**Kick-off: belt type oil skimmer for parts washers and coolant tanks**

Our customers run parts washers and machine tools whose tanks gather floating oil. It spoils the liquid and is now scooped off by hand. They need a belt type oil skimmer that bolts to the tank lid and runs unattended. We expect to build 300 a year.

**Performance**
- Remove at least 35 litres of floating oil an hour on a 50 or 60 Hz supply.
- Work with the liquid 100 to 250 mm below the lid.
- Run 16 hours a day in oil, water-based coolant and fine chips.

**Fit**
- The lid opening is 140 x 120 mm. Two M8 bolts, 80 mm apart, stand along a 120 mm side, 15 mm outside its edge.
- The tank is 400 mm deep below the lid.
- Above the lid, stay within 360 mm height and 280 x 210 mm in plan, any doors shut and supply cable not counted.
- The oil must leave at least 120 mm above the lid, into the customer's funnel.
- The supply is 200 V three-phase with earth. Contactor, fuses and overload relay are in the machine's cabinet.

**Handling and abuse**
- At most 15 kg. One fitter lifts it by its head.
- A 50 N sideways knock at the lower end must leave nothing bent.
- A 5 mm chip between belt and pulley, or a jammed belt, must break nothing.

**Service**
- The belt may stretch 3% and must still drive without attention.
- The operator inspects the belt without tools.
- One person changes the belt at a bench, pushing with no more than 100 N.

**Safety**
- Moving parts above the lid are covered in normal running.
- All exposed metal of the head is connected to earth.

Processes and suppliers are open.

# The design

**How much belt the oil needs**

A felt belt carries oil in its thickness, so output is wrung thickness x width x speed. I take 5 mm nylon felt on a woven core, 75 mm wide, and wring out 1.5 mm. A 70 mm drive pulley at 27 rpm moves the belt's mid-thickness at π x 75 x 27 = 6.4 m/min. That gives 1.5 x 75 mm x 6.4 m/min = 43 L/h, and 49 L/h at the 31 rpm of a 60 Hz supply. A 50 mm belt would give 29 L/h and miss the 35.

**Reaching the liquid through a small opening**

The lower axle sits 300 mm below the lid and carries a 60 mm pulley. The belt's lowest point is then at 335 mm, 85 mm under the lowest liquid level. The widest item to pass the opening is the 121 mm axle.

**One plate, open on the other side**

Two side plates would hold the pulleys at both ends, but would trap the endless belt. I use one 5 mm S235 plate with a bent foot. Motor, drive pulley and lower-pulley support all hang from it, and the belt comes off the free side. A rib between the belt runs carries a guide tube for the lower pulley's rod.

The cover is separate 1.5 mm steel. A load-bearing box in 5 mm would add about 4.4 kg (0.16 m² x 3.5 mm more) and pass the 15 kg limit. The cover slides down over the plate and is held by one screw into a welded lug.

**A motor that folds along the plate**

An in-line gearmotor with a 73 mm gear case and 86 mm barrel would bring the depth to about 314 mm, over the 280 allowed. A right-angle unit lays the barrel along the plate. I buy a 15 W, 50:1 unit giving 4 N m, which is 4 / 0.035 = 114 N at the pulley's rim.

**Keeping the belt tight as it stretches**

A free-hanging pulley is simplest, but the sliding parts weigh about 28 N, only 14 N per run, and nothing keeps the pulley square. So the pulley sits in a fork on a 17 mm rod, pushed down by a spring of 1.38 N/mm.

- As fitted: (90 - 53) x 1.38 = 51 N. With the weight, each run carries 40 N.
- Pushed in 20 mm: 79 N.
- After 25 mm of take-up: 17 N, or 22 N per run.

The 25 mm absorbs 50 mm of belt, 3.8% of its 1,315 mm. A collar with a set screw sets the preload and can be moved up to restore it.

A 6 mm shoulder screw passes through a slot in the rod. It limits both ends of travel, keeps the fork square and catches the rod if the belt breaks.

The slot governs the rod's strength. At full take-up a 50 N knock at the belt's lowest point gives 50 x 368 = 18.4 N m in the lower bearing. The slotted section has about 220 mm³ left against a knock along the screw, so it sees 84 MPa, and about 100 MPa in the other direction. A 12 mm rod with the same slot would see over 350 MPa and stay bent.

**Wringing felt without cutting it**

A scraper's cut edge would wear the felt. A pinch roller needs bearings and its own spring. I use a 1.5 mm stainless sheet whose edge is curled to a 4 mm outside radius. It stands 3.5 mm off the drive pulley. Oil spills over the curl, runs down the sheet's back and leaves by a chute that falls at 40 degrees from level.

Wiper and chute share a bracket with slots. Two outside screws let it move 3.5 mm up or 3 mm down, which changes the gap to 5.6 or 1.9 mm. The top position frees the 5 mm belt, and the curl never reaches the pulley.

Left open, the outlet would let a finger in: it is up to 20 mm high over the chute's floor, and the belt runs about 30 mm behind it. So a flat 1.5 mm stainless guard is welded across the chute, in the outlet. It leaves 8 mm below it for the oil and at most 5.4 mm above it. ISO 13857 asks for 20 mm between an 8 mm slot and the moving part, but for 80 mm if the slot is any wider. The oil needs less height than that: at 43 L/h and 100 mm²/s it runs down the chute in a film under 2 mm thick.

**Keeping the belt in the middle**

Both pulleys are 94 mm wide, 9.5 mm beyond each belt edge. The lower one is crowned. The drive pulley is straight and knurled under the belt, with tapered ends that lead a new belt on.

**Materials and processes at 300 a year**

That volume does not justify press tools.

- Plate, rib, lug and cover parts are laser cut, bent and welded where needed, and powder coated. Holes stay clear of bends, and threads are masked.
- Parts that stand in the liquid or carry the oil are 304, bronze or nylon. Fork, chute, bracket and wiper are laser cut, bent, welded and passivated. The chute's flat guard is cut and welded with them.
- Pulleys, rod, axle, collar and bushes are turned. Rod and axle are ground where they slide, so the clearance comes off the shaft and the bores stay standard.
- The guide is sawn from 304 tube, because its bore is left unpainted.
- The spring is coiled from 1.8 mm 304 wire.
- The belt is cut with fingers at both ends, which are meshed and fused into a flush joint.

Bought parts are the gearmotor, gland, hinges, cam latch, guide liners, key and fasteners.

**Order of assembly**

1. Weld plate, rib, guide and lug; ream, tap and coat; press in the liners.
2. Fit gearmotor, key and drive pulley.
3. Weld fork to rod, fit bushes, lower pulley and axle, then collar and spring. Push the rod into the guide and fit the shoulder screw.
4. Push the rod in 18 mm, hold it with a 4 mm punch through its cross hole, and slip the belt on from the free side.
5. Build the cover with door, chute and wiper, slide it over the plate and fit its screw.
6. Wire the motor, test earth and direction, and set the squeeze.

**Check against the brief**

- 35 L/h: 43 L/h calculated, if all that is wrung out is oil. To be tested.
- Liquid 100 to 250 mm down: met. The belt reaches 335 mm, and the collar stays above 88 mm even at full take-up.
- 400 mm tank: met, 360 mm at full take-up.
- Opening and bolts: met. The axle clears the bolt-side edge by 4.7 mm at the end of its side play.
- Space above the lid: met, 324 mm high and 252 x 186 mm in plan.
- Outlet height: met, 139 mm at the chute's lowest setting.
- Supply: met by the 200 V three-phase motor.
- 15 kg: met, about 12 kg. Lifting by the head puts 118 N on one M5 screw, which is small (8 MPa, where even A2-50 yields at 210 MPa); the thin cover top is to be tested.
- 50 N knock: met, about 100 MPa in the rod and under 90 MPa in the fork (50 N x 85 mm on 48 mm³), where 304 yields at about 190 MPa. The S235 rib sees about 25 MPa.
- 5 mm chip: met at the lower pulley, where the rod yields about 2 mm of its 20. A chip caught at the wiper, or any other jam, should make the belt slip, at an estimated 45 N against the motor's 114 N. To be tested.
- 3% stretch: the 3.8% take-up covers it. Grip at the end is estimated at 30 N against 20 N of drag, to be tested.
- Inspection without tools: met, by a door with a hand knob.
- Belt change: to be tested. The spring needs 76 N at the punch hole. With the unit unbolted and laid down, the overhanging pulley loads the guide's liners with about 200 N, which may add 20 N or more of friction unless a hand supports the pulley. If the push passes 100 N, the collar must be loosened first.
- Covered moving parts: not yet surely met. Cover and door enclose them, and the guard in the outlet leaves an 8 mm slot about 30 mm from the belt. There 20 mm is enough, but 8 mm is the widest slot for which it is, so the guard must reach 1 mm lower to allow for tolerances. Reach with a test finger, and the flow of oil and chips under the guard, are to be tested.
- Earth: not yet met. Serrated washers link motor, plate and cover. Paint would part the cover from the chute, so the two chute screws have such washers too, and carry the earth through the bare nut bar and bracket to chute and wiper. Paint still parts the cover from the door, which needs a flexible earth lead before release. Its two fixing points, and a path that the latch's cam and the closing door can't pinch, have to be worked out. The direction plate, the hinges and the latch sit on paint too, and need bare seats. Continuity to chute and door is to be tested.
- 16 hours a day: bush and belt wear are to be tested.

**Weak spots I accept**

A worn wiper is replaced together with its chute. Belt tension falls by almost half over the take-up, until someone moves the collar.

**One I don't accept**

The door has neither lock nor interlock, so the supply must be isolated before it is opened. Before release it needs a safety switch that drops out the contactor, at the cost of two more cores to the cabinet. Its place out of the oil, and the way its cores leave a cover that must still slide off, have to be worked out. The model does not yet include this switch or the door's earth lead.

design.py (build123d, millimetres) builds the pieces and their assembly, and ends with product, the parts list, where each made piece names the folder of its shop programs. Its other words: bodies: what moves as one, the first standing still; joins: how the copies of a body hold; joints: a tree, each at 0 in the pose drawn; after: joints that move first; holds_by: the pair that keeps a setting, or hand, or load; stops: copies that meet at the end of a range; couples: gears, screws, belts and cables; springs: their two ends; cables: drawn only; order: each copy with the way it comes from, and how far; show: about six seconds of the product at work; stands: false if it is held, hung or bolted down; mounted: what a wall, door or bench holds; set: formed after fitting; along: threaded on before the wire is fixed; yearly: how many are made in a year; spec: the ratings, loads, sizes and flows of such a product; harnesses: wires and cables with their ends, holds and runs, cut to length. Part 1 of 2:

FILE: design.py
"""In use +x points down; x = 0 is the tank lid and y = 0 the middle of the belt."""
from math import asin, degrees, radians, tan

from build123d import *


# Fasteners and edges
M3, M4, M5, M6, M8 = 3, 4, 5, 6, 8
CLEAR = {M3: 3.4, M5: 5.5, M6: 6.6, M8: 9}  # ISO 273
RIVET_PLAY, WELD_GAP, WASHER_T, EDGE = 0.2, 0.15, 0.8, 0.5
TRUSS_HEAD, TRUSS_L, CHUTE_SCREW_L = (11.8, 3.1), 8, 12
BOND_T = 1  # serrated washers lock the screws and carry the earth from motor to plate to cover to chute

# Cover
HEAD_H, HEAD_W, HEAD_D = 320, 153.5, 137
SHEET, LIP, SEAM_GAP, SLIDE_GAP = 1.5, 12, 0.1, 0.5
CORNER_R = 2 * SHEET
AXIS_Z = HEAD_W / 2
FRONT_Y = -58
BACK_Y = FRONT_Y + HEAD_D
TOP_SCREW_Y = -44
RUNNER_L, RUNNER_W, RUNNER_H, RUNNER_X = 80, 16, 14, -100
FLARE_L, FLARE_W, FLARE_ANGLE = 12, 9, 25
SIGN_L, SIGN_W, SIGN_T, SIGN_X, SIGN_PITCH, SIGN_RIVET = 50, 17, 1, -255, 43, 2

# Door
DOOR_L, DOOR_W, DOOR_GAP = 280, 116, 1
DOOR_X = -HEAD_H / 2
STOP_W, STOP_LAP, SIDE_STOP = 20, 4, (-92, -62)
HINGE_L, HINGE_W, HINGE_T, KNUCKLE_D, HINGE_PITCH = 34, 26, 1, 5, 180
HINGE_RIVET, RIVET_PITCH, RIVET_Z = 3, 24, 8
HINGE_Z = (DOOR_W + DOOR_GAP) / 2
LATCH_X, LATCH_Z, LATCH_D, LATCH_FLATS, LATCH_L = -165, -27, 16, 14, 10
ROSE_D, ROSE_T, SPINDLE_D, SQUARE, CAM_T, CAM_REACH = 28, 3, 10, 7, 2, 40

# Frame
PLATE_T = 5
PLATE_W, PLATE_H = 148, 317.5
MOTOR_Y = FRONT_Y + SHEET + SLIDE_GAP
PLATE_Y = MOTOR_Y + PLATE_T
FOOT, PLATE_CORNER = 50, 5  # the cut corners at the top lead the cover on
FOOT_PITCH, FOOT_EDGE = 80, 20  # two M8 bolts to the tank
LUG_W, LUG_L = 24, 15
GUIDE_D, GUIDE_L = 25, 100
LINER_D, LINER_L = 19, 15  # ISO 3547 bushes in an H7 bore

# Belt and pulleys
BELT_W, BELT_T, SPLICE_X = 75, 5, 215  # 1315 round at mid-thickness
FINGERS, FINGER_L, FINGER_TIP = 4, 50, 5
DRIVE_X, AXLE_X = -247.5, 300
PULLEY_D, PULLEY_END_D, PULLEY_W = 60, 55, 94
LAND_W = 40
DRIVE_D, DRIVE_END_D, KNURL_W, HOLLOW_D = 70, 64, 76, 50
BELT_LEAN = degrees(asin((DRIVE_D - PULLEY_D) / 2 / (AXLE_X - DRIVE_X)))
SHAFT_D, SHAFT_L, SHAFT_HOLE = 15, 44, 32  # keyed shaft 15 h6 in an H7 hub
HUB_L = MOTOR_Y + SHAFT_L + PULLEY_W / 2  # the pulleys are in line when hub and shaft end flush
KEY, KEY_L, KEY_SEAT, KEYWAY, KEY_Y = 5, 28, 3, 2.3, -29  # DIN 6885 A 5 x 5
SET_L, SET_SINK = 12, 8  # set, collar and cam screws go in with thread locker

# Tensioner
ROD_D = 17
ROD_PLAY, SPIGOT_D, SPIGOT_FLAT = 0.05, 14, 3
PUSH_IN, TAKE_UP = 20, 25  # the belt may grow by 50, or 3.8%
STOP_X, STOP_D, STOP_THREAD_L, SLOT_W = -50, 6, 9.5, 6.05  # a shoulder screw, f9 in a reamed hole, keys the rod
PARK_D, PARK_IN = 4.2, 18  # a 4 mm punch, put through above the guide, holds the rod in for a belt change
PARK_X = PARK_IN - GUIDE_L - PARK_D / 2
ROD_TOP = -GUIDE_L - TAKE_UP
SLIDE_L = PUSH_IN + 2 - ROD_TOP
SLOT_X, SLOT_L = STOP_X + (PUSH_IN - TAKE_UP) / 2, PUSH_IN + TAKE_UP + STOP_D
SPRING_D, SPRING_WIRE, SPRING_COILS, SPRING_L = 23, 1.8, 7, 53
SPRING_FREE = 90  # 51 N as fitted, 79 N pushed in, 17 N at the end of the take-up
COLLAR_D, COLLAR_L = 27, 10
COLLAR_BORE, COLLAR_SCREW_L = ROD_D + 0.03, 5
FORK_T, FORK_W, FORK_SPAN, FORK_REACH = 3, 32, 110, 50
ROD_END = AXLE_X - FORK_REACH
AXLE_D, AXLE_L = 10, 121
AXLE_PLAY, FLAT_L, FLAT_Z = 0.08, 6.5, 4
RIM_D, RIM_L, RIM_BORE = 17, 3, 13
BUSH_D, BUSH_TIGHT, FLANGE_D, FLANGE_T = 16, 0.04, 22, 4.2

# Chute and wiper
CHUTE_W, CHUTE_H, CHUTE_NOSE, CHUTE_ANGLE = 100, 16.5, 5, 50
CHUTE_X, CHUTE_OUT = -142, 29
OUTLET_X, OUTLET_L, OUTLET_W = -178, 30, 102
BRACKET_X, BRACKET_PITCH = -212, 50
CHUTE_L, BRACKET_W, BRACKET_T, BRACKET_H, NUT_BAR_W = 81, 30, 3, 31, 16
BRACKET_SPAN = CHUTE_W - 2 * (SHEET + WELD_GAP)
WIPER_L, WIPER_SHOULDER, WIPER_ANGLE = 80, 66, 15
CURL_R, CURL_ANGLE, NIP_ANGLE = 4, 270, 35  # the curl meets the belt 35 degrees above the pulley's level
SQUEEZE = 1.5  # wrung from the felt, this gives 43 L/h at 27 rpm and 49 L/h at 31 rpm
CHUTE_UP, CHUTE_DOWN = 3.5, 3  # in the bracket's slots: the curl then stands 5.6 or 1.9 off the pulley
GUARD_X, OIL_GAP = -56, 8  # along the chute, the guard stands level with the outlet's upper edge

# Gearmotor, from its output axis and mounting face
CASE_W, CASE_H, CASE_L, CASE_Z, CASE_TOP, CASE_SIDE = 80, 87, 73, -11, 32, 50
MOUNT_H, MOUNT_T, MOUNT_R, MOUNT_PITCH = 102, 7, 8, (64, 86)
BOSS_D, BOSS_H, CAP_D, CAP_T = 41, 4, 31, 2
MOTOR_D, MOTOR_FLAT, MOTOR_R, MOTOR_AXIS = 76, 55, 4.5, (-41, -20)
NECK_X, RIBS_X, SEAM_X, MOTOR_END = 25, 48.5, 117.5, 134.5
LABEL_X, LABEL_L, LABELS = 76, 54, ((3, 15), (-21, 31))  # middle and height of each
TIE_PITCH, TIE_SINK = (46, 67), 4
BOX, BOX_X, BOX_H, LID_H, BOX_WALL, LID_PITCH, LID_SINK = 50, 99.5, 13, 32, 2.5, 43, 3
GLAND_D, GLAND_L, GLAND_FLATS, SEAL_D, CABLE_D = 30, 31, 27, 16, 10
GLAND_THREAD, GLAND_THREAD_L, SEAL_L = 20, 9, 12  # M20 x 1.5
EARTH_Y, EARTH_H, BLOCK_Y, BLOCK_H, POLE_PITCH = -14, 4, 16, 9, 8
TIE_L, TIE_DEPTH, TAP_DEPTH = 25, 32, 10

MIDDLE = Pos(0, 0, AXIS_Z)
DRIVE = MIDDLE * Pos(DRIVE_X, 0, 0)
TAIL = MIDDLE * Pos(AXLE_X, 0, 0)
MOTOR = DRIVE * Pos(0, MOTOR_Y, 0)
BOX_SEAT = Pos(BOX_X, MOTOR_AXIS[0], MOTOR_AXIS[1] + MOTOR_D / 2)
TERMINALS = MOTOR * BOX_SEAT
TO_X, TO_FRONT, TO_BACK, OVER = Rot(0, 90, 0), Rot(90, 0, 0), Rot(-90, 0, 0), Rot(180, 0, 0)
GLAND = TERMINALS * Pos(0, -BOX / 2, BOX_H + LID_H / 2) * TO_FRONT
LATCH = MIDDLE * Pos(LATCH_X, BACK_Y, LATCH_Z) * TO_BACK
HINGES = [MIDDLE * Pos(DOOR_X + s * HINGE_PITCH / 2, BACK_Y, HINGE_Z) * TO_BACK for s in (-1, 1)]
SLOPE = Rot(0, -CHUTE_ANGLE, 0)
CHUTE = Pos(CHUTE_X, 0, HEAD_W + CHUTE_OUT) * SLOPE
BRACKET = Pos(BRACKET_X, 0, HEAD_W - SHEET)
WIPER = DRIVE * Rot(0, -NIP_ANGLE, 0) * Pos(0, 0, DRIVE_D / 2 + BELT_T - SQUEEZE + CURL_R) * Rot(0, NIP_ANGLE - WIPER_ANGLE, 0)
TOP_SCREW = MIDDLE * Pos(-HEAD_H, TOP_SCREW_Y) * TO_X * OVER
MOUNT_HOLES = [(a * MOUNT_PITCH[0] / 2, CASE_Z + b * MOUNT_PITCH[1] / 2) for a in (-1, 1) for b in (-1, 1)]
TIE_HOLES = [(MOTOR_AXIS[0] + a * TIE_PITCH[0] / 2, MOTOR_AXIS[1] + b * TIE_PITCH[1] / 2) for a in (-1, 1) for b in (-1, 1)]
LID_HOLES = [(a * LID_PITCH / 2, b * LID_PITCH / 2) for a in (-1, 1) for b in (-1, 1)]
UP, DOWN = (Align.CENTER, Align.CENTER, Align.MIN), (Align.CENTER, Align.CENTER, Align.MAX)


def folded(corners, thickness, radius):
    """Section of a bent sheet: its outside runs anticlockwise through the corners; radius is the inner one."""
    with BuildSketch() as section:
        with BuildLine():
            FilletPolyline(*corners, radius=radius + thickness)
            offset(amount=thickness, side=Side.LEFT)
        make_face()
    return section.sketch


def make_motor_plate():
    toe = PLATE_Y - FOOT
    with BuildPart() as plate:
        with BuildSketch():
            add(folded([(0, toe), (0, PLATE_Y), (-PLATE_H, PLATE_Y)], PLATE_T, PLATE_T))
        extrude(amount=PLATE_W / 2, both=True)
        chamfer(plate.edges().filter_by(Axis.X).group_by(Axis.Y)[0], PLATE_CORNER)
        chamfer(plate.edges().filter_by(Axis.Y).group_by(Axis.X)[0], PLATE_CORNER)
        with Locations(Plane.YZ * Pos(toe + FOOT_EDGE, 0)), GridLocations(0, FOOT_PITCH, 1, 2):
            Hole(CLEAR[M8] / 2)
        with Locations(Pos(DRIVE_X, MOTOR_Y, 0) * TO_FRONT):
            Hole(SHAFT_HOLE / 2)
            with Locations(*MOUNT_HOLES):
                Hole(M5 / 2)
    return plate.part


def make_rib():
    heel = 2 * PLATE_T
    with BuildPart() as rib:
        with BuildSketch():
            with BuildLine():  # the toe follows the bend of the foot
                toe = CenterArc((-heel, PLATE_Y - heel), heel, 60, 30)
                Polyline(toe @ 0, (0, (toe @ 0).Y), (0, -GUIDE_D / 2), (-GUIDE_L, -GUIDE_D / 2), (-GUIDE_L, PLATE_Y), toe @ 1)
            make_face()
        extrude(amount=PLATE_T / 2, both=True)
    return rib.part


def make_guide():
    with BuildPart() as guide:
        with BuildSketch(Plane.YZ):
            Circle(GUIDE_D / 2)
            Circle(LINER_D / 2, mode=Mode.SUBTRACT)
        extrude(amount=-GUIDE_L)
        chamfer(guide.edges().filter_by(GeomType.CIRCLE).group_by(SortBy.RADIUS)[0], EDGE)
        with Locations((STOP_X, 0)):
            Hole(STOP_D / 2)
    return guide.part


def make_lug():
    with BuildPart() as lug:
        with Locations((0, PLATE_Y - TOP_SCREW_Y + LUG_L / 2)):
            Box(LUG_W, LUG_L, PLATE_T, align=UP)
        fillet(lug.edges().filter_by(Axis.Z).group_by(Axis.Y)[-1], CORNER_R)
        Hole(M5 / 2)
    return lug.part


def mitre(gap):
    """Outline of the top lip, between the two side lips."""
    half = [(-HEAD_H, AXIS_Z - CORNER_R - gap), (CORNER_R - HEAD_H, AXIS_Z - CORNER_R - gap), (LIP - HEAD_H, AXIS_Z - LIP - gap)]
    return [(x, -z) for x, z in half] + half[::-1]


def make_cover():
    half = [(BACK_Y, AXIS_Z), (FRONT_Y, AXIS_Z), (FRONT_Y, AXIS_Z - LIP)]
    with BuildPart() as cover:
        with BuildSketch(Plane.YZ):
            add(folded([(y, -z) for y, z in half[::-1]] + half, SHEET, SHEET))
        extrude(amount=HEAD_H, dir=(-1, 0, 0))
        with BuildSketch(Plane.XZ.offset(-FRONT_Y)):  # the lips end in a mitre, and short of the foot's bend
            Polygon(*mitre(0), align=None)
            Rectangle(4 * PLATE_T, HEAD_W)
        extrude(amount=-CORNER_R, mode=Mode.SUBTRACT)
        with BuildSketch(Plane.XY.offset(AXIS_Z)):  # chute side
            with Locations((OUTLET_X, 0)):
                Rectangle(OUTLET_L, OUTLET_W)
            with Locations((BRACKET_X, 0)), GridLocations(0, BRACKET_PITCH, 1, 2):
                Circle(CLEAR[M5] / 2)
            with Locations((SIGN_X, 0)), GridLocations(SIGN_PITCH, 0, 2, 1):
                Circle((SIGN_RIVET + RIVET_PLAY) / 2)
        extrude(amount=-SHEET, mode=Mode.SUBTRACT)
        with BuildSketch(Plane.XZ.offset(-BACK_Y)), Locations((DOOR_X, 0)):  # door side
            RectangleRounded(DOOR_L + 2 * DOOR_GAP, DOOR_W + 2 * DOOR_GAP, SHEET + DOOR_GAP)
            with Locations((0, HINGE_Z + RIVET_Z)), GridLocations(HINGE_PITCH, 0, 2, 1), GridLocations(RIVET_PITCH, 0, 2, 1):
                Circle((HINGE_RIVET + RIVET_PLAY) / 2)
        extrude(amount=SHEET, mode=Mode.SUBTRACT)
    return cover.part


def make_cover_top():
    back, half = BACK_Y - SHEET - SEAM_GAP, AXIS_Z - SHEET - SEAM_GAP
    with BuildPart() as top:
        with BuildSketch():
            add(folded([(-HEAD_H, back), (-HEAD_H, FRONT_Y), (LIP - HEAD_H, FRONT_Y)], SHEET, SHEET))
        extrude(amount=half, both=True)
        fillet(top.edges().filter_by(Axis.X).group_by(Axis.Y)[-1], SHEET)
        with BuildSketch(Plane.XZ.offset(-FRONT_Y)):
            Rectangle(2 * HEAD_H, HEAD_W)
            Polygon(*mitre(SEAM_GAP), align=None, mode=Mode.SUBTRACT)
        extrude(amount=-CORNER_R, mode=Mode.SUBTRACT)
        with Locations(Pos(-HEAD_H, TOP_SCREW_Y, 0) * TO_X):
            Hole(CLEAR[M5] / 2)
    return top.part


def make_runner():
    """With the lip it forms the channel in which the cover slides onto the motor plate; both ends flare, so it serves either side."""
    with BuildPart() as runner:
        with BuildSketch(Plane.YZ):
            add(folded([(0, RUNNER_H), (0, 0), (RUNNER_W, 0)], SHEET, SHEET))
        extrude(amount=RUNNER_L / 2, both=True)
        knee = RUNNER_L / 2 + SHEET
        with Locations((0, SHEET / 2, RUNNER_H)):
            Box(2 * knee, SHEET, FLARE_W, align=DOWN)
        revolve(runner.faces().sort_by(Axis.X)[-1], Axis((knee, CORNER_R, 0), (0, 0, 1)), FLARE_ANGLE)
        extrude(runner.faces().sort_by(Axis.X)[-1], FLARE_L)
        mirror(about=Plane.YZ)
    return runner.part


def make_door():
    with BuildPart() as door:
        with BuildSketch(Plane.XZ):
            RectangleRounded(DOOR_L, DOOR_W, SHEET)
            with Locations((0, HINGE_Z - RIVET_Z)), GridLocations(HINGE_PITCH, 0, 2, 1), GridLocations(RIVET_PITCH, 0, 2, 1):
                Circle((HINGE_RIVET + RIVET_PLAY) / 2, mode=Mode.SUBTRACT)
            add(Pos(LATCH_X - DOOR_X, LATCH_Z) * latch_section(0.3), mode=Mode.SUBTRACT)
        extrude(amount=SHEET)
    return door.part


def make_door_stop():
    with BuildPart() as stop:
        with BuildSketch(Plane.XZ):
            RectangleRounded(STOP_W, DOOR_W, SHEET)
        extrude(amount=SHEET)
    return stop.part


def make_direction_plate():
    with BuildPart() as plate:
        with BuildSketch():
            RectangleRounded(SIGN_L, SIGN_W, SIGN_T)
        extrude(amount=SIGN_T)
        with GridLocations(SIGN_PITCH, 0, 2, 1):
            Hole((SIGN_RIVET + RIVET_PLAY) / 2)
    return plate.part


def make_chute():
    half, cut = CHUTE_W / 2, (CHUTE_H - CHUTE_NOSE) / tan(radians(CHUTE_ANGLE))
    with BuildPart() as chute:
        with BuildSketch(Plane.YZ):
            add(folded([(-half, CHUTE_H), (-half, 0), (half, 0), (half, CHUTE_H)], SHEET, SHEET))
        extrude(amount=CHUTE_L, dir=(-1, 0, 0))
        with BuildSketch(Plane.XZ):  # the sides end parallel to the cover's wall
            Polygon((0, CHUTE_NOSE), (0, CHUTE_H), (-cut, CHUTE_H), align=None)
        extrude(amount=half, both=True, mode=Mode.SUBTRACT)
    return chute.part


def make_chute_guard():
    """Welded between the chute's sides, it keeps fingers out of the outlet; the oil runs under it."""
    with BuildPart() as guard:
        Box(SHEET, BRACKET_SPAN, CHUTE_H - SHEET - OIL_GAP, align=DOWN)
    return guard.part


def make_chute_bracket():
    """Carries chute and wiper. Two screws from outside clamp it between cover and nut bar; its slots set the squeeze."""
    half = BRACKET_SPAN / 2
    with BuildPart() as bracket:
        with BuildSketch(Plane.YZ):
            add(folded([(half, -BRACKET_H), (half, 0), (-half, 0), (-half, -BRACKET_H)], BRACKET_T, BRACKET_T))
        extrude(amount=BRACKET_W / 2, both=True)
        split(bisect_by=Plane(BRACKET.inverse() * CHUTE).offset(CORNER_R + EDGE))  # the legs clear the chute's floor
        with Locations(BRACKET.inverse() * WIPER * Pos(0, 0, CURL_R)):  # seat of the wiper
            Box(2 * WIPER_SHOULDER, CHUTE_W, BRACKET_H, align=DOWN, mode=Mode.SUBTRACT)
        with BuildSketch(), Locations(((CHUTE_UP - CHUTE_DOWN) / 2, 0)), GridLocations(0, BRACKET_PITCH, 1, 2):
            SlotOverall(CHUTE_UP + CHUTE_DOWN + M5, CLEAR[M5])
        extrude(amount=-BRACKET_T, mode=Mode.SUBTRACT)
    return bracket.part


def make_nut_bar():
    with BuildPart() as bar:
        with BuildSketch():
            RectangleRounded(NUT_BAR_W, BRACKET_PITCH + NUT_BAR_W, CORNER_R)
        extrude(amount=-PLATE_T)
        with GridLocations(0, BRACKET_PITCH, 1, 2):
            Hole(M5 / 2)
    return bar.part


def make_wiper():
    """A stiff shoe. Its curl wrings the belt against the drive pulley; the oil spills over it and runs down its back into the chute."""
    with BuildPart() as wiper:
        with BuildSketch(Plane.XY.offset(CURL_R)):
            Rectangle(WIPER_SHOULDER, BRACKET_SPAN, align=(Align.MIN, Align.CENTER))
            Rectangle(WIPER_L, BRACKET_SPAN - 2 * (BRACKET_T + WELD_GAP), align=(Align.MIN, Align.CENTER))
        extrude(amount=-SHEET)
        revolve(wiper.faces().sort_by(Axis.X)[0], -Axis.Y, CURL_ANGLE)
    return wiper.part


def make_belt():
    # Nylon felt needled onto a woven core, flat across as it is made; in use it settles onto the lower pulley's crown
    with BuildPart() as belt:
        with BuildSketch(Plane.XZ):
            for t, mode in ((BELT_T, Mode.ADD), (0, Mode.SUBTRACT)):
                with BuildLine():
                    head = CenterArc((DRIVE_X, 0), DRIVE_D / 2 + t, 90 - BELT_LEAN, 180 + 2 * BELT_LEAN)
                    tail = CenterArc((AXLE_X, 0), PULLEY_D / 2 + t, BELT_LEAN - 90, 180 - 2 * BELT_LEAN)
                    Line(head @ 1, tail @ 0)
                    Line(tail @ 1, head @ 0)
                make_face(mode=mode)
        extrude(amount=BELT_W / 2, both=True)
    return belt.part


def make_drive_pulley():
    """Straight and knurled under the belt; its tapered ends keep the belt in the middle and lead a new one under the wiper."""
    end = PULLEY_W / 2
    with BuildPart() as pulley:
        with BuildSketch() as section:
            Polygon((SHAFT_D / 2, -end), (DRIVE_END_D / 2, -end), (DRIVE_D / 2, -KNURL_W / 2), (DRIVE_D / 2, KNURL_W / 2),
                    (DRIVE_END_D / 2, end), (HOLLOW_D / 2, end), (HOLLOW_D / 2, HUB_L - end), (SHAFT_D / 2, HUB_L - end), align=None)
            chamfer(section.vertices().filter_by(lambda v: abs(v.Y) == end and v.X != HOLLOW_D / 2), EDGE)
        revolve(axis=Axis.Y)
        Box(KEY, PULLEY_W, SHAFT_D / 2 + KEYWAY, align=UP, mode=Mode.SUBTRACT)
        with Locations(Rot(), TO_X), Locations((0, KEY_Y, DRIVE_D / 2)):
            CounterBoreHole(M6 / 2, CLEAR[M6] / 2, SET_SINK, DRIVE_D / 2)
    return pulley.part


def make_lower_pulley():
    """Crowned; it is locked to the axle and runs between the flanges of the bushes."""
    end = PULLEY_W / 2
    with BuildPart() as pulley:
        with BuildSketch() as section:
            with BuildLine():
                land = Line((PULLEY_D / 2, 0), (PULLEY_D / 2, LAND_W / 2))
                crown = TangentArc(land @ 1, (PULLEY_END_D / 2, end), tangent=land % 1)
                Polyline(crown @ 1, (AXLE_D / 2, end), (AXLE_D / 2, 0))
                mirror(about=Plane.XZ)
            make_face()
            chamfer(section.vertices().filter_by(lambda v: abs(v.Y) > end - EDGE), EDGE)
        revolve(axis=Axis.Y)
        with Locations((0, 0, PULLEY_D / 2)):
            CounterBoreHole(M6 / 2, CLEAR[M6] / 2, SET_SINK, PULLEY_D / 2)
    return pulley.part


def make_axle():
    with BuildPart() as axle:
        Cylinder((AXLE_D - AXLE_PLAY) / 2, AXLE_L)
        chamfer(axle.edges().filter_by(GeomType.CIRCLE), EDGE)
        with Locations(TO_FRONT * Pos(0, 0, FLAT_Z)):  # the set screw sits between the flat's shoulders
            Box(AXLE_D, FLAT_L, AXLE_D, align=UP, mode=Mode.SUBTRACT)
    return axle.part


def make_bush(rim=RIM_D, mouth=RIM_BORE):
    """Pressed into the cheek from inside; its rim is then swaged out over the cheek."""
    with BuildPart() as bush:
        Cylinder((BUSH_D + BUSH_TIGHT) / 2, FORK_T, align=UP)
        with Locations((0, 0, FORK_T)):
            Cylinder(rim / 2, RIM_L, align=UP)
        chamfer(bush.edges().sort_by(Axis.Z)[-1], EDGE)
        Cylinder(FLANGE_D / 2, FLANGE_T, align=DOWN)
        with Locations((0, 0, FORK_T + RIM_L)):
            CounterBoreHole(AXLE_D / 2, mouth / 2, RIM_L)
    return bush.part


def make_fork():
    half = FORK_SPAN / 2
    with BuildPart() as fork:
        with BuildSketch():
            add(folded([(FORK_W, half), (-FORK_REACH, half), (-FORK_REACH, -half), (FORK_W, -half)], FORK_T, FORK_T))
        extrude(amount=FORK_W, both=True)
        with BuildSketch(Plane.XZ):
            SlotCenterPoint((-FORK_REACH, 0), (0, 0), FORK_W)
        extrude(amount=FORK_SPAN, both=True, mode=Mode.INTERSECT)
        with Locations(TO_BACK):
            Hole(BUSH_D / 2)
        with BuildSketch(Plane.YZ):  # the flat sets the fork square to the rod's slot for welding
            Circle(SPIGOT_D / 2 + SEAM_GAP)
            split(bisect_by=Plane.XZ.offset(-SPIGOT_FLAT))
        extrude(amount=-FORK_REACH, mode=Mode.SUBTRACT)
    return fork.part


def make_rod():
    with BuildPart() as rod:
        with BuildSketch(Plane.YZ.offset(ROD_TOP)):
            Circle((ROD_D - ROD_PLAY) / 2)
        extrude(amount=SLIDE_L)
        with BuildSketch(Plane.YZ.offset(ROD_TOP + SLIDE_L)):
            Circle(ROD_D / 2)
        extrude(amount=ROD_END - ROD_TOP - SLIDE_L)
        with BuildSketch(Plane.YZ.offset(ROD_END)):
            Circle(SPIGOT_D / 2)
        extrude(amount=FORK_T)
        ends = rod.edges().sort_by(Axis.X)
        chamfer([ends[0], ends[-1]], EDGE)
        with Locations((ROD_END + FORK_T / 2, 0, SPIGOT_FLAT)):
            Box(FORK_T, ROD_D, ROD_D, align=UP, mode=Mode.SUBTRACT)
        with BuildSketch(), Locations((SLOT_X, 0)):  # the stop screw passes through
            SlotOverall(SLOT_L, SLOT_W)
        extrude(amount=ROD_D, both=True, mode=Mode.SUBTRACT)
        with Locations(Pos(PARK_X, 0) * TO_BACK):
            Hole(PARK_D / 2)
    return rod.part


def make_collar():
    with BuildPart() as collar:
        Cylinder(COLLAR_D / 2, COLLAR_L, align=UP)
        Hole(COLLAR_BORE / 2)
        chamfer(collar.edges().filter_by(GeomType.CIRCLE), EDGE)
        with Locations(Pos(0, COLLAR_D / 2, COLLAR_L / 2) * TO_BACK):
            Hole(M5 / 2, COLLAR_D / 2)
    return collar.part


def make_ring(outside, bore, height):
    with BuildPart() as ring:
        Cylinder(outside / 2, height, align=UP)
        Hole(bore / 2)
    return ring.part


def make_spring():
    return make_ring(SPRING_D, SPRING_D - 2 * SPRING_WIRE, SPRING_L)


def motor_section():
    with BuildSketch() as section, Locations(MOTOR_AXIS):
        RectangleRounded(MOTOR_FLAT, MOTOR_D, MOTOR_R)
        Circle(MOTOR_D / 2 - EDGE)
        fillet(section.vertices().filter_by(lambda v: (Vector(v) - MOTOR_AXIS).length < MOTOR_D / 2 and abs(v.Y - MOTOR_AXIS[1]) > 1), MOTOR_R)
    return section.sketch


def make_gearmotor():
    half = [(CASE_TOP / 2, -CASE_H / 2), (CASE_W / 2, -CASE_SIDE / 2), (CASE_W / 2, CASE_SIDE / 2), (CASE_TOP / 2, CASE_H / 2)]
    with BuildPart() as motor:
        with BuildSketch(Plane.XZ), Locations((0, CASE_Z)):  # gear case
            Polygon(*half, *[(-x, -z) for x, z in half], align=None)
        extrude(amount=CASE_L)
        fillet(motor.edges().filter_by(lambda e: e.center().Y < -1), 2)
        with BuildSketch(Plane.XZ), Locations((0, CASE_Z)):  # flange
            RectangleRounded(CASE_W, MOUNT_H, MOUNT_R)
        extrude(amount=MOUNT_T)
        with BuildSketch(Plane.YZ.offset(NECK_X)), Locations(MOTOR_AXIS):  # neck
            RectangleRounded(MOTOR_FLAT, MOTOR_D / 2, MOTOR_R, align=(Align.CENTER, Align.MIN))
            Circle(MOTOR_D / 2 - EDGE)
        extrude(amount=RIBS_X - NECK_X)
        with BuildSketch():  # the barrel rises out of the case's face
            crest = MOTOR_AXIS[0] - MOTOR_D / 2
            Polygon((0, crest), (RIBS_X - 2, crest), (CASE_W / 2 - 2, -CASE_L), (0, -CASE_L), align=None)
        extrude(amount=MOTOR_D, both=True, mode=Mode.SUBTRACT)
        extrude(Plane.YZ.offset(RIBS_X) * motor_section(), MOTOR_END - RIBS_X)
        with BuildSketch(Plane.YZ.offset(SEAM_X)):  # seam of the end shield
            add(motor_section())
            offset(amount=-1, mode=Mode.SUBTRACT)
        extrude(amount=1, mode=Mode.SUBTRACT)
        with BuildSketch(Plane.YZ.offset(LABEL_X)):  # two rating labels, blank
            for z, height in LABELS:
                with Locations((MOTOR_AXIS[0] - MOTOR_D / 2, z)):
                    Rectangle(MOTOR_D / 2, height)
            with Locations(MOTOR_AXIS):
                Circle(MOTOR_D / 2, mode=Mode.INTERSECT)
        extrude(amount=LABEL_L / 2, both=True)
        with Locations(Plane.YZ.offset(MOTOR_END)), Locations(*TIE_HOLES):
            CounterBoreHole(M4 / 2, 6.5, TIE_SINK, TIE_DEPTH)
        with Locations(Plane.XZ.offset(CASE_L + BOSS_H)):  # boss with the cap's recess
            Cone(BOSS_D / 2 + EDGE, BOSS_D / 2 - EDGE, BOSS_H, align=DOWN)
            Hole(CAP_D / 2, CAP_T)
            with Locations(*MOUNT_HOLES):
                CounterBoreHole(CLEAR[M5] / 2, 5.5, CASE_L + BOSS_H - MOUNT_T)
        with Locations(TO_BACK):
            Hole(SHAFT_D / 2 + 0.03, SHAFT_L / 2 + SEAM_GAP)
        with Locations(BOX_SEAT * Pos(0, EARTH_Y, EARTH_H)):  # earth boss
            Cylinder(5, EARTH_H, align=DOWN)
            Hole(M4 / 2, TAP_DEPTH)
    return motor.part


def make_output_shaft():
    with BuildPart() as shaft:
        with BuildSketch(Plane.XZ.offset(SHAFT_L / 2)):
            Circle((SHAFT_D - 0.01) / 2)
        extrude(amount=-1.5 * SHAFT_L)
        chamfer(shaft.edges().sort_by(Axis.Y)[-1], EDGE)
        add(Pos(0, KEY_Y - MOTOR_Y, SHAFT_D / 2 - KEY_SEAT) * make_key(), mode=Mode.SUBTRACT)
    return shaft.part


def make_key():
    with BuildPart() as key:
        with BuildSketch():
            SlotOverall(KEY_L, KEY, rotation=90)
        extrude(amount=KEY)
    return key.part


def make_gearbox_cap():
    with BuildPart() as cap:
        Cylinder(CAP_D / 2, CAP_T + EDGE, align=UP)
        chamfer(cap.edges().sort_by(Axis.Z)[-1], EDGE)
        with Locations((0, 0, CAP_T + EDGE)), PolarLocations(CAP_D / 2 - 4, 4, 35), GridLocations(0, 2, 1, 2):
            Box(3, 0.8, 1.5, mode=Mode.SUBTRACT)
    return cap.part


def box_section():
    """Walls and corner pillars of the terminal box and its lid."""
    with BuildSketch() as section:
        RectangleRounded(BOX, BOX, 2)
        for turn in (0, 90):
            Rectangle(BOX - 2 * BOX_WALL, 2 * LID_PITCH - BOX - 2, rotation=turn, mode=Mode.SUBTRACT)
    return section.sketch


def make_terminal_box():
    with BuildPart() as box:
        extrude(box_section(), BOX_H)
        chamfer(box.faces().sort_by(Axis.Z)[-1].outer_wire().edges(), EDGE)
        Box(BOX - BOX_WALL, BOX - BOX_WALL, BOX_WALL, align=UP)
        with Locations((0, EARTH_Y)):
            Hole(5.5)
        with Locations((0, 0, BOX_H)), Locations(*LID_HOLES):
            Hole(M3 / 2, TAP_DEPTH)
    return box.part


def make_terminal_lid():
    with BuildPart() as lid:
        extrude(box_section(), LID_H)
        with Locations((0, 0, LID_H)):
            Box(BOX - BOX_WALL, BOX - BOX_WALL, BOX_WALL, align=DOWN)
        fillet(lid.edges().group_by(Axis.Z)[-1], 1)
        with Locations((0, 0, LID_H)), Locations(*LID_HOLES):
            Box(BOX - LID_PITCH, BOX - LID_PITCH, LID_SINK, align=DOWN, mode=Mode.SUBTRACT)
            Hole(CLEAR[M3] / 2)
        with Locations(Pos(0, -BOX / 2, LID_H / 2) * TO_FRONT):
            Cylinder(GLAND_THREAD / 2 + BOX_WALL, GLAND_THREAD_L, align=DOWN)
            Hole(GLAND_THREAD / 2, GLAND_THREAD_L)
    return lid.part


def make_terminal_block():
    with BuildPart() as block:
        Box(3 * POLE_PITCH + 2, 10, BLOCK_H, align=UP)
        with Locations((0, 0, BLOCK_H)), GridLocations(POLE_PITCH, 0, 3, 1):
            Hole(3.5 / 2, 6)
    return block.part


def make_gland():
    nut = 9
    with BuildPart() as gland:
        Cylinder(GLAND_D / 2, GLAND_L, align=UP)
        chamfer(gland.edges().sort_by(Axis.Z)[-1], 1)
        with BuildSketch(Plane.XY.offset(GLAND_L - nut)):  # spanner flats
            Circle(GLAND_D)
            RegularPolygon(GLAND_FLATS / 2, 6, major_radius=False, rotation=15, mode=Mode.SUBTRACT)
        extrude(amount=nut, mode=Mode.SUBTRACT)
        with BuildSketch(Plane.XY.offset(nut)), PolarLocations(GLAND_D / 2, 48):  # grip of the cap nut
            Rectangle(0.9, 0.9, rotation=45)
        extrude(amount=GLAND_L - 2 * nut - 2, mode=Mode.SUBTRACT)
        add(Pos(0, 0, nut - 2) * make_ring(GLAND_D, GLAND_FLATS - 2, 2), mode=Mode.SUBTRACT)
        Cylinder(GLAND_THREAD / 2, GLAND_THREAD_L, align=DOWN)
        with Locations((0, 0, GLAND_L)):
            CounterBoreHole(CABLE_D / 2 + 1, SEAL_D / 2, SEAL_L + 1)
    return gland.part


def make_hinge_leaf(fixed):
    """The fixed leaf has the outer knuckles and the pin; the other has the middle knuckle."""
    side, pin = -1 if fixed else 1, 2.5
    with BuildPart() as leaf:
        with BuildSketch(), Locations((0, side * HINGE_W / 4)):
            RectangleRounded(HINGE_L, HINGE_W / 2, 1)
        extrude(amount=HINGE_T)
        with Locations(Pos(0, 0, KNUCKLE_D / 2) * TO_X):
            Cylinder(KNUCKLE_D / 2 - SEAM_GAP, HINGE_L)
            if fixed:
                Box(KNUCKLE_D + 1, KNUCKLE_D + 1, HINGE_L / 3 + 2 * SEAM_GAP, mode=Mode.SUBTRACT)
                Cylinder(pin / 2, HINGE_L)
            else:
                with Locations((0, 0, -HINGE_L / 3), (0, 0, HINGE_L / 3)):
                    Box(KNUCKLE_D + 1, KNUCKLE_D + 1, HINGE_L / 3, mode=Mode.SUBTRACT)
                Hole((pin + SEAM_GAP) / 2)
        with Locations((0, side * RIVET_Z)), GridLocations(RIVET_PITCH, 0, 2, 1):
            Hole((HINGE_RIVET + RIVET_PLAY) / 2)
    return leaf.part


def latch_section(play):
    with BuildSketch() as section:
        Circle((LATCH_D + play) / 2)
        Rectangle(LATCH_FLATS + play, ROSE_D, mode=Mode.INTERSECT)
    return section.sketch


def make_latch_body():
    with BuildPart() as body:
        Cylinder(ROSE_D / 2, ROSE_T, align=UP)
        chamfer(body.edges().sort_by(Axis.Z)[-1], 1)
        extrude(latch_section(0), -LATCH_L)
        Hole((SPINDLE_D + SEAM_GAP) / 2)
    return body.part


def make_latch_knob():
    with BuildPart() as knob:
        with BuildSketch(Plane.YZ), Locations((0, ROSE_T + 9)):
            RectangleRounded(ROSE_D - 2, 16, 6)
        extrude(amount=2, both=True)
        with Locations((0, 0, ROSE_T + SEAM_GAP)):
            Cylinder(LATCH_D / 2 + 1, ROSE_T, align=UP)
            Cylinder(SPINDLE_D / 2, ROSE_T + LATCH_L + 2 * SEAM_GAP, align=DOWN)
        with Locations(Pos(0, 0, -LATCH_L - CAM_T) * OVER):
            Box(SQUARE, SQUARE, CAM_T, align=DOWN)
            Hole(M5 / 2, TAP_DEPTH)
    return knob.part


def make_latch_cam():
    """Cranked, so that its tongue bears on the inside of the cover."""
    low = -LATCH_L - SEAM_GAP
    top = [(-9, low), (14, low), (26, -SHEET), (CAM_REACH, -SHEET)]
    with BuildPart() as cam:
        with BuildSketch(Plane.YZ):
            Polygon(*[(y, z - CAM_T) for y, z in top], *top[::-1], align=None)
        extrude(amount=LATCH_D / 2, both=True)
        chamfer(cam.edges().filter_by(Axis.Y).group_by(Axis.Z)[-1], 1.2)  # lead-in
        Box(SQUARE + SEAM_GAP, SQUARE + SEAM_GAP, CAM_REACH, mode=Mode.SUBTRACT)
    return cam.part


def make_nut(d, flats, height, collar=0):
    with BuildPart() as nut:
        with BuildSketch():
            RegularPolygon(flats / 2, 6, major_radius=False)
        extrude(amount=height - collar)
        Cylinder(0.47 * flats, height, align=UP)
        Hole(d / 2)
    return nut.part


def make_socket_screw(d, length, key, head=0):
    """ISO 4762; without a head, ISO 4026."""
    with BuildPart() as screw:
        Cylinder(d / 2, length, align=DOWN)
        chamfer(screw.edges().sort_by(Axis.Z)[0], 0.6)
        if head:
            Cylinder(head / 2, d, align=UP)
            chamfer(screw.edges().sort_by(Axis.Z)[-1], d / 10)
        with BuildSketch(screw.faces().sort_by(Axis.Z)[-1]):
            RegularPolygon(key / 2, 6, major_radius=False)
        extrude(amount=-0.55 * d, mode=Mode.SUBTRACT)
    return screw.part


def make_stop_screw():
    with BuildPart() as screw:
        add(make_socket_screw(M5, GUIDE_D + STOP_THREAD_L, 3, 10))
        Cylinder((STOP_D - 0.02) / 2, GUIDE_D, align=DOWN)
    return screw.part


def make_cross_screw(d, length, head, height):
    with BuildPart() as screw:
        Cylinder(head / 2, height, align=UP)
        fillet(screw.edges().sort_by(Axis.Z)[-1], head / 4)
        Cylinder(d / 2, length, align=DOWN)
        with Locations((0, 0, height)), PolarLocations(0, 2, angular_range=180):
            Box(d, d / 5, height, mode=Mode.SUBTRACT)
    return screw.part


def make_truss_screw(length):
    head, height = TRUSS_HEAD
    with BuildPart() as screw:
        with BuildSketch(Plane.XZ):
            with BuildLine():
                dome = TangentArc((0, height), (head / 2, EDGE), tangent=(1, 0))
                Polyline(dome @ 1, (head / 2, 0), (M5 / 2, 0), (M5 / 2, -length), (0, -length), dome @ 0)
            make_face()
        revolve()
        with Locations((0, 0, height)), PolarLocations(0, 2, angular_range=180):
            Box(M5, M5 / 5, M5, mode=Mode.SUBTRACT)
    return screw.part


def make_rivet(d, grip):
    with BuildPart() as rivet:
        with Locations((0, 0, -grip / 2)):
            Cylinder(0.875 * d, grip + 1.2 * d)
            fillet(rivet.edges().filter_by(GeomType.CIRCLE), 0.58 * d)
            Cylinder(d, grip, mode=Mode.SUBTRACT)
            Cylinder(d / 2, grip)
    return rivet.part

if __name__ == "__main__":
    runner, door_stop = make_runner(), make_door_stop()
    bush, liner = make_bush(), make_ring(LINER_D + BUSH_TIGHT, ROD_D, LINER_L)
    fixed_leaf, door_leaf = make_hinge_leaf(True), make_hinge_leaf(False)
    flange_screw, set_screw = make_socket_screw(M5, 14, 4, 8.5), make_socket_screw(M6, SET_L, 3)
    truss_screw, chute_screw = make_truss_screw(TRUSS_L), make_truss_screw(CHUTE_SCREW_L)
    tie_screw, lid_screw = make_cross_screw(M4, TIE_L, 7, 2.6), make_cross_screw(M3, 35, 5.6, 2.4)
    hinge_rivet, plate_rivet = make_rivet(HINGE_RIVET, HINGE_T + SHEET), make_rivet(SIGN_RIVET, SIGN_T + SHEET)
    bonding_washer = make_ring(10, 5.3, BOND_T)
    assembly = Compound(children=[
        MIDDLE * make_motor_plate(),  # Motor plate-1
        MIDDLE * make_rib(),  # Rib-1
        MIDDLE * make_guide(),  # Guide-1
        *[MIDDLE * Pos(x, 0) * TO_X * liner for x in (-GUIDE_L, -LINER_L)],  # Liner
        MIDDLE * Pos(SHEET - HEAD_H, TOP_SCREW_Y) * TO_X * make_lug(),  # Lug-1
        MOTOR * make_gearmotor(),  # Gearmotor-1
        MOTOR * make_output_shaft(),  # Output shaft-1
        MOTOR * TO_FRONT * Pos(0, 0, CASE_L + BOSS_H - CAP_T) * make_gearbox_cap(),  # Gearbox cap-1
        *[MOTOR * Pos(MOTOR_END - TIE_SINK, y, z) * TO_X * tie_screw for y, z in TIE_HOLES],  # Tie screw
        *[MOTOR * Pos(x, -MOUNT_T, z) * TO_FRONT * bonding_washer for x, z in MOUNT_HOLES],  # Bonding washer
        *[MOTOR * Pos(x, -MOUNT_T - BOND_T, z) * TO_FRONT * flange_screw for x, z in MOUNT_HOLES],  # Flange screw
        TERMINALS * make_terminal_box(),  # Terminal box-1
        TERMINALS * Pos(0, BLOCK_Y, BOX_WALL) * make_terminal_block(),  # Terminal block-1
        TERMINALS * Pos(0, EARTH_Y, EARTH_H) * make_ring(8, 4.3, WASHER_T),  # Lock washer-1
        TERMINALS * Pos(0, EARTH_Y, EARTH_H + WASHER_T) * make_cross_screw(M4, 8, 8, 3.1),  # Earth screw-1
        TERMINALS * Pos(0, 0, BOX_H) * make_terminal_lid(),  # Terminal lid-1
        *[TERMINALS * Pos(x, y, BOX_H + LID_H - LID_SINK) * lid_screw for x, y in LID_HOLES],  # Lid screw
        GLAND * make_gland(),  # Gland-1
        GLAND * Pos(0, 0, GLAND_L - SEAL_L - 1) * make_ring(SEAL_D, CABLE_D, SEAL_L),  # Gland seal-1
        DRIVE * Pos(0, KEY_Y, SHAFT_D / 2 - KEY_SEAT) * make_key(),  # Key-1
        DRIVE * make_drive_pulley(),  # Drive pulley-1
        DRIVE * Pos(0, KEY_Y, SHAFT_D / 2 - KEY_SEAT + KEY + SET_L) * set_screw,  # Set screw-1
        DRIVE * TO_X * Pos(0, KEY_Y, SHAFT_D / 2 + SET_L) * set_screw,  # Set screw-2
        MIDDLE * make_belt(),  # Belt-1
        MIDDLE * make_rod(),  # Rod-1
        MIDDLE * Pos(STOP_X, 0, GUIDE_D / 2) * make_stop_screw(),  # Stop screw-1
        MIDDLE * Pos(STOP_X, 0, -GUIDE_D / 2) * OVER * make_nut(M5, 8, 6.2, 1.5),  # Stop nut-1
        MIDDLE * TO_X * make_spring(),  # Spring-1
        MIDDLE * Pos(SPRING_L, 0) * TO_X * make_collar(),  # Collar-1
        MIDDLE * Pos(SPRING_L + COLLAR_L / 2, ROD_D / 2 + COLLAR_SCREW_L) * TO_BACK * make_socket_screw(M5, COLLAR_SCREW_L, 2.5),  # Collar screw-1
        TAIL * make_fork(),  # Fork-1
        *[TAIL * side * Pos(0, 0, FORK_SPAN / 2 - FORK_T) * bush for side in (TO_FRONT, TO_BACK)],  # Bush
        TAIL * make_lower_pulley(),  # Lower pulley-1
        TAIL * TO_BACK * make_axle(),  # Axle-1
        TAIL * Pos(0, 0, FLAT_Z + SET_L) * set_screw,  # Set screw-3
        MIDDLE * make_cover(),  # Cover-1
        MIDDLE * make_cover_top(),  # Cover top-1
        *[MIDDLE * Pos(RUNNER_X, PLATE_Y + SLIDE_GAP) * Rot(0, a, 0) * Pos(0, 0, SHEET - AXIS_Z) * runner for a in (0, 180)],  # Runner
        *[MIDDLE * Pos(DOOR_X + s * ((DOOR_L + STOP_W) / 2 - STOP_LAP), BACK_Y - SHEET) * door_stop for s in (-1, 1)],  # Door stop
        MIDDLE * Pos(SIDE_STOP[0], BACK_Y - SHEET, SIDE_STOP[1]) * TO_X * door_stop,  # Door stop-3
        Pos(SIGN_X, 0, HEAD_W) * make_direction_plate(),  # Direction plate-1
        *[Pos(SIGN_X + s * SIGN_PITCH / 2, 0, HEAD_W + SIGN_T) * plate_rivet for s in (-1, 1)],  # Plate rivet
        CHUTE * make_chute(),  # Chute-1
        CHUTE * Pos(GUARD_X, 0, CHUTE_H) * make_chute_guard(),  # Chute guard-1
        BRACKET * make_chute_bracket(),  # Chute bracket-1
        BRACKET * Pos(0, 0, -BRACKET_T) * make_nut_bar(),  # Nut bar-1
        WIPER * make_wiper(),  # Wiper-1
        *[BRACKET * Pos(0, s * BRACKET_PITCH / 2, SHEET + BOND_T) * chute_screw for s in (-1, 1)],  # Chute screw
        TOP_SCREW * bonding_washer,  # Bonding washer-5
        BRACKET * Pos(0, -BRACKET_PITCH / 2, SHEET) * bonding_washer,  # Bonding washer-6
        BRACKET * Pos(0, BRACKET_PITCH / 2, SHEET) * bonding_washer,  # Bonding washer-7
        TOP_SCREW * Pos(0, 0, BOND_T) * truss_screw,  # Truss screw-1
        MIDDLE * Pos(DOOR_X, BACK_Y) * make_door(),  # Door-1
        *[hinge * fixed_leaf for hinge in HINGES],  # Fixed leaf
        *[hinge * door_leaf for hinge in HINGES],  # Door leaf
        *[hinge * Pos(s * RIVET_PITCH / 2, y, HINGE_T) * hinge_rivet for y in (-RIVET_Z, RIVET_Z) for hinge in HINGES for s in (-1, 1)],  # Hinge rivet
        LATCH * make_latch_body(),  # Latch body-1
        LATCH * make_latch_knob(),  # Latch knob-1
        LATCH * Pos(0, 0, -SHEET) * OVER * make_nut(LATCH_D, 21, 4),  # Latch nut-1
        LATCH * make_latch_cam(),  # Latch cam-1
        LATCH * Pos(0, 0, -LATCH_L - SEAM_GAP - CAM_T) * OVER * truss_screw,  # Truss screw-2
    ])


def copies(name, first, last):
    return [f"{name}-{n}" for n in range(first, last + 1)]


def point(place, x=0, y=0, z=0):
    return [round(v, 3) for v in (place * Pos(x, y, z)).position]


def thread(d, pitch, start, end, male=False):
    return {"male": male, "d": d, "pitch": pitch, "from": start, "to": end}


def put(names, way, travel):
    return {"put": [names] if isinstance(names, str) else names, "from": way, "travel": travel}


RIGHT, LEFT, BACK, FRONT, ABOVE, BELOW = [1, 0, 0], [-1, 0, 0], [0, 1, 0], [0, -1, 0], [0, 0, 1], [0, 0, -1]
UNDER_CHUTE, UNDER_WIPER = point(SLOPE, z=-1), point(Rot(0, -WIPER_ANGLE, 0), z=-1)
S235, DC01, STAINLESS = "mild steel S235", "steel DC01", "stainless steel 304"
PAINT, MOTOR_PAINT, BRIGHT = "#c6c4bc paint", "#cdd1d6 paint", "stainless steel"
GEARMOTOR = "right-angle gear motor 200 V three-phase 15 W, 50:1, 27/31 rpm, 4 Nm, with terminal box"
CABLE_GLAND, HINGE, CAM_LATCH = "cable gland M20x1.5 for cable 8 to 12", "butt hinge 34 x 26", "quarter-turn cam latch with wing knob and detent"
MADE = {
    "Motor plate": (S235, PAINT), "Rib": (S235, PAINT), "Guide": (STAINLESS, PAINT), "Lug": (S235, PAINT),
    "Cover": (DC01, PAINT), "Cover top": (DC01, PAINT), "Runner": (DC01, PAINT), "Door": (DC01, PAINT), "Door stop": (DC01, PAINT),
    "Direction plate": ("aluminium 5052-H32", "aluminium"),
    "Chute": (STAINLESS, BRIGHT), "Chute guard": (STAINLESS, BRIGHT), "Chute bracket": (STAINLESS, BRIGHT), "Nut bar": (STAINLESS, BRIGHT), "Wiper": (STAINLESS, BRIGHT),
    "Drive pulley": (STAINLESS, BRIGHT), "Lower pulley": (STAINLESS, BRIGHT), "Belt": ("felt", "#a9835a felt"),
    "Rod": (STAINLESS, BRIGHT), "Spring": (STAINLESS, BRIGHT),  # the spring is hard-drawn wire of this grade
    "Collar": (STAINLESS, BRIGHT), "Fork": (STAINLESS, BRIGHT), "Axle": (STAINLESS, BRIGHT),
}

product = {
    "name": "Belt oil skimmer",
    "yearly": 300,
    "pieces": {
        **{name: {"folder": name.lower().replace(" ", "_"), "material": material, "finish": finish} for name, (material, finish) in MADE.items()},
        "Bush": {"folder": "bush", "material": "phosphor bronze", "finish": "dark bronze", "set": True},
        "Liner": {"bought": "wrapped bronze bush ISO 3547 17x19x15", "finish": "bronze", "material": "phosphor bronze", "grams": 7},
        # The tie screws, the terminal lid with its screws and the earth screw come with the gearmotor, but are listed singly
        "Gearmotor": {"bought": GEARMOTOR, "finish": MOTOR_PAINT, "material": "aluminium", "grams": 2100, "threads": [
            thread(M4, 0.7, point(BOX_SEAT, 0, EARTH_Y, EARTH_H), point(BOX_SEAT, 0, EARTH_Y, EARTH_H - TAP_DEPTH)),
            *[thread(M4, 0.7, [MOTOR_END - TIE_SINK, y, z], [MOTOR_END - TIE_DEPTH, y, z]) for y, z in TIE_HOLES]]},
        "Output shaft": {"bought": GEARMOTOR, "finish": "steel", "material": "steel", "grams": 90},
        "Gearbox cap": {"bought": GEARMOTOR, "finish": "#555152 plastic", "material": "PP", "grams": 2},
        "Tie screw": {"bought": "pan head screw JIS B 1111 M4x25", "finish": "zinc steel", "material": "steel", "grams": 3,
                      "threads": [thread(M4, 0.7, [0, 0, 0], [0, 0, -TIE_L], True)]},
        "Lock washer": {"bought": "serrated lock washer DIN 6798 A 4.3", "finish": "zinc steel", "material": "steel", "grams": 0.2},
        "Bonding washer": {"bought": "serrated lock washer DIN 6798 A 5.3", "finish": "zinc steel", "material": "steel", "grams": 0.3},
        "Terminal box": {"bought": GEARMOTOR, "finish": "#3c3a3b plastic", "material": "PBT-GF30 V0", "grams": 20,
                         "threads": [thread(M3, 0.5, [x, y, BOX_H], [x, y, BOX_H - TAP_DEPTH]) for x, y in LID_HOLES]},
        "Terminal block": {"bought": GEARMOTOR, "finish": "white plastic", "material": "PA6 V0", "grams": 8},
        # The lid's gasket and the gland's sealing washer are drawn as part of them, and the gland's seal as squeezed
        "Terminal lid": {"bought": "terminal box lid 50 x 50 with gasket", "finish": "#3c3a3b plastic", "material": "PBT-GF30 V0", "grams": 32,
                         "threads": [thread(GLAND_THREAD, 1.5, [0, -BOX / 2, LID_H / 2], [0, GLAND_THREAD_L - BOX / 2, LID_H / 2])]},
        "Gland": {"bought": CABLE_GLAND, "finish": "#e4e0d0 plastic", "material": "PA6", "grams": 18,
                  "threads": [thread(GLAND_THREAD, 1.5, [0, 0, 0], [0, 0, -GLAND_THREAD_L], True)]},
        "Gland seal": {"bought": CABLE_GLAND, "finish": "black rubber", "material": "rubber NBR", "grams": 2},
        "Fixed leaf": {"bought": HINGE, "finish": BRIGHT, "material": STAINLESS, "grams": 6},
        "Door leaf": {"bought": HINGE, "finish": BRIGHT, "material": STAINLESS, "grams": 4},
        "Latch body": {"bought": CAM_LATCH, "finish": "chrome", "material": "zinc", "grams": 18, "threads": [thread(LATCH_D, 1, [0, 0, 0], [0, 0, -LATCH_L], True)]},
        "Latch knob": {"bought": CAM_LATCH, "finish": "chrome", "material": "zinc", "grams": 21,
                       "threads": [thread(M5, 0.8, [0, 0, -LATCH_L - CAM_T], [0, 0, TAP_DEPTH - LATCH_L - CAM_T])]},
        # Nut and cam come with the latch, but are listed singly
        "Latch nut": {"bought": "panel nut M16x1", "finish": "zinc steel", "material": "steel", "grams": 6, "threads": [thread(LATCH_D, 1, [0, 0, 0], [0, 0, 4])]},
        "Latch cam": {"bought": "cranked latch cam 40, square 7", "finish": "zinc steel", "material": "steel", "grams": 11},
        "Stop screw": {"bought": "socket shoulder screw 6x25 M5", "finish": BRIGHT, "material": STAINLESS, "grams": 10,
                       "threads": [thread(M5, 0.8, [0, 0, -GUIDE_D], [0, 0, -GUIDE_D - STOP_THREAD_L], True)]},
        "Key": {"bought": "parallel key DIN 6885 A 5x5x28", "finish": "steel", "material": "steel C45", "grams": 5},
        **{name: {"bought": f"truss head screw JIS B 1111 M5x{length}", "finish": BRIGHT, "material": STAINLESS, "grams": 3,
                  "threads": [thread(M5, 0.8, [0, 0, 0], [0, 0, -length], True)]}
           for name, length in (("Truss screw", TRUSS_L), ("Chute screw", CHUTE_SCREW_L))},
        **{name: {"bought": size, "finish": BRIGHT} for name, size in {
            "Flange screw": "ISO4762 M5x14", "Stop nut": "ISO7040 M5", "Set screw": "ISO4026 M6x12", "Collar screw": "ISO4026 M5x5",
            "Lid screw": "ISO7045 M3x35", "Earth screw": "ISO7045 M4x8", "Hinge rivet": "RIVET 3x2.5", "Plate rivet": "RIVET 2x2.5"}.items()},
    },
    "bodies": {
        "frame": ["Motor plate-1"],
        "drive": ["Output shaft-1", "Key-1", "Drive pulley-1", "Set screw-1", "Set screw-2"],
        "rod": ["Rod-1", "Collar-1", "Collar screw-1", "Fork-1", "Bush-1", "Bush-2"],
        "idler": ["Lower pulley-1", "Axle-1", "Set screw-3"],
        "chute": ["Chute bracket-1", "Chute-1", "Wiper-1", "Chute guard-1"],
        "door": ["Door-1", "Door leaf-1", "Door leaf-2", *copies("Hinge rivet", 5, 8), "Latch body-1", "Latch nut-1"],
        "latch": ["Latch knob-1", "Latch cam-1", "Truss screw-2"],
    },
    "joins": [
        ["Rib-1", "Motor plate-1", "weld"], ["Lug-1", "Motor plate-1", "weld"],  # MAG fillets, in a jig
        ["Guide-1", "Rib-1", "weld"],  # TIG with 309L filler, from both sides
        ["Rod-1", "Fork-1", "weld"], ["Cover top-1", "Cover-1", "weld"],  # TIG
        ["Wiper-1", "Chute bracket-1", "weld"], ["Chute bracket-1", "Chute-1", "weld"], ["Chute guard-1", "Chute-1", "weld"],  # TIG
        *[[name, "Cover-1", "weld"] for name in copies("Runner", 1, 2) + copies("Door stop", 1, 3)],  # spot welds
        *[[name, "Fork-1", how] for name in copies("Bush", 1, 2) for how in ("press", "stake")],  # the rim is swaged all round
        *[[name, "Guide-1", "press"] for name in copies("Liner", 1, 2)],
    ],
    "joints": [
        {"name": "drive", "type": "hinge", "on": "frame", "moves": "drive", "at": point(DRIVE), "axis": BACK},
        # A new belt holds the rod at 0; the rod follows it to TAKE_UP as it stretches. The belt is drawn at one length
        {"name": "tension", "type": "slide", "on": "frame", "moves": "rod", "at": point(MIDDLE), "axis": RIGHT, "range": [-PUSH_IN, TAKE_UP]},
        {"name": "idler", "type": "hinge", "on": "rod", "moves": "idler", "at": point(TAIL), "axis": BACK},
        {"name": "squeeze", "type": "slide", "on": "frame", "moves": "chute", "at": point(BRACKET), "axis": RIGHT,
         "range": [-CHUTE_UP, CHUTE_DOWN], "holds_by": ["Nut bar-1", "Chute bracket-1"]},
        # In use the hinge stands upright and the open door stays where it is left; shut, the latch's cam holds it
        {"name": "door", "type": "hinge", "on": "frame", "moves": "door", "at": point(HINGES[0], z=KNUCKLE_D / 2), "axis": RIGHT,
         "range": [0, 175], "after": {"latch": 90}, "holds_by": "hand"},
        {"name": "latch", "type": "hinge", "on": "door", "moves": "latch", "at": point(LATCH), "axis": BACK,
         "range": [0, 90], "holds_by": ["Latch knob-1", "Latch body-1"]},
    ],
    "stops": [
        {"joint": "tension", "at": -PUSH_IN, "between": ["Rod-1", "Stop screw-1"]},
        {"joint": "tension", "at": TAKE_UP, "between": ["Rod-1", "Stop screw-1"]},
        *[{"joint": "squeeze", "at": end, "between": ["Chute bracket-1", "Chute screw-1"]} for end in (-CHUTE_UP, CHUTE_DOWN)],
        {"joint": "door", "at": 0, "between": ["Door-1", "Door stop-2"]},
        {"joint": "door", "at": 175, "between": ["Hinge rivet-5", "Hinge rivet-1"]},
    ],
    "couples": [{"follows": "idler", "drive": "drive", "between": ["Lower pulley-1", "Drive pulley-1"], "belt": "Belt-1"}],
    "springs": [{"copy": "Spring-1", "from": ["frame", point(MIDDLE)], "to": ["rod", point(MIDDLE, SPRING_L)]}],
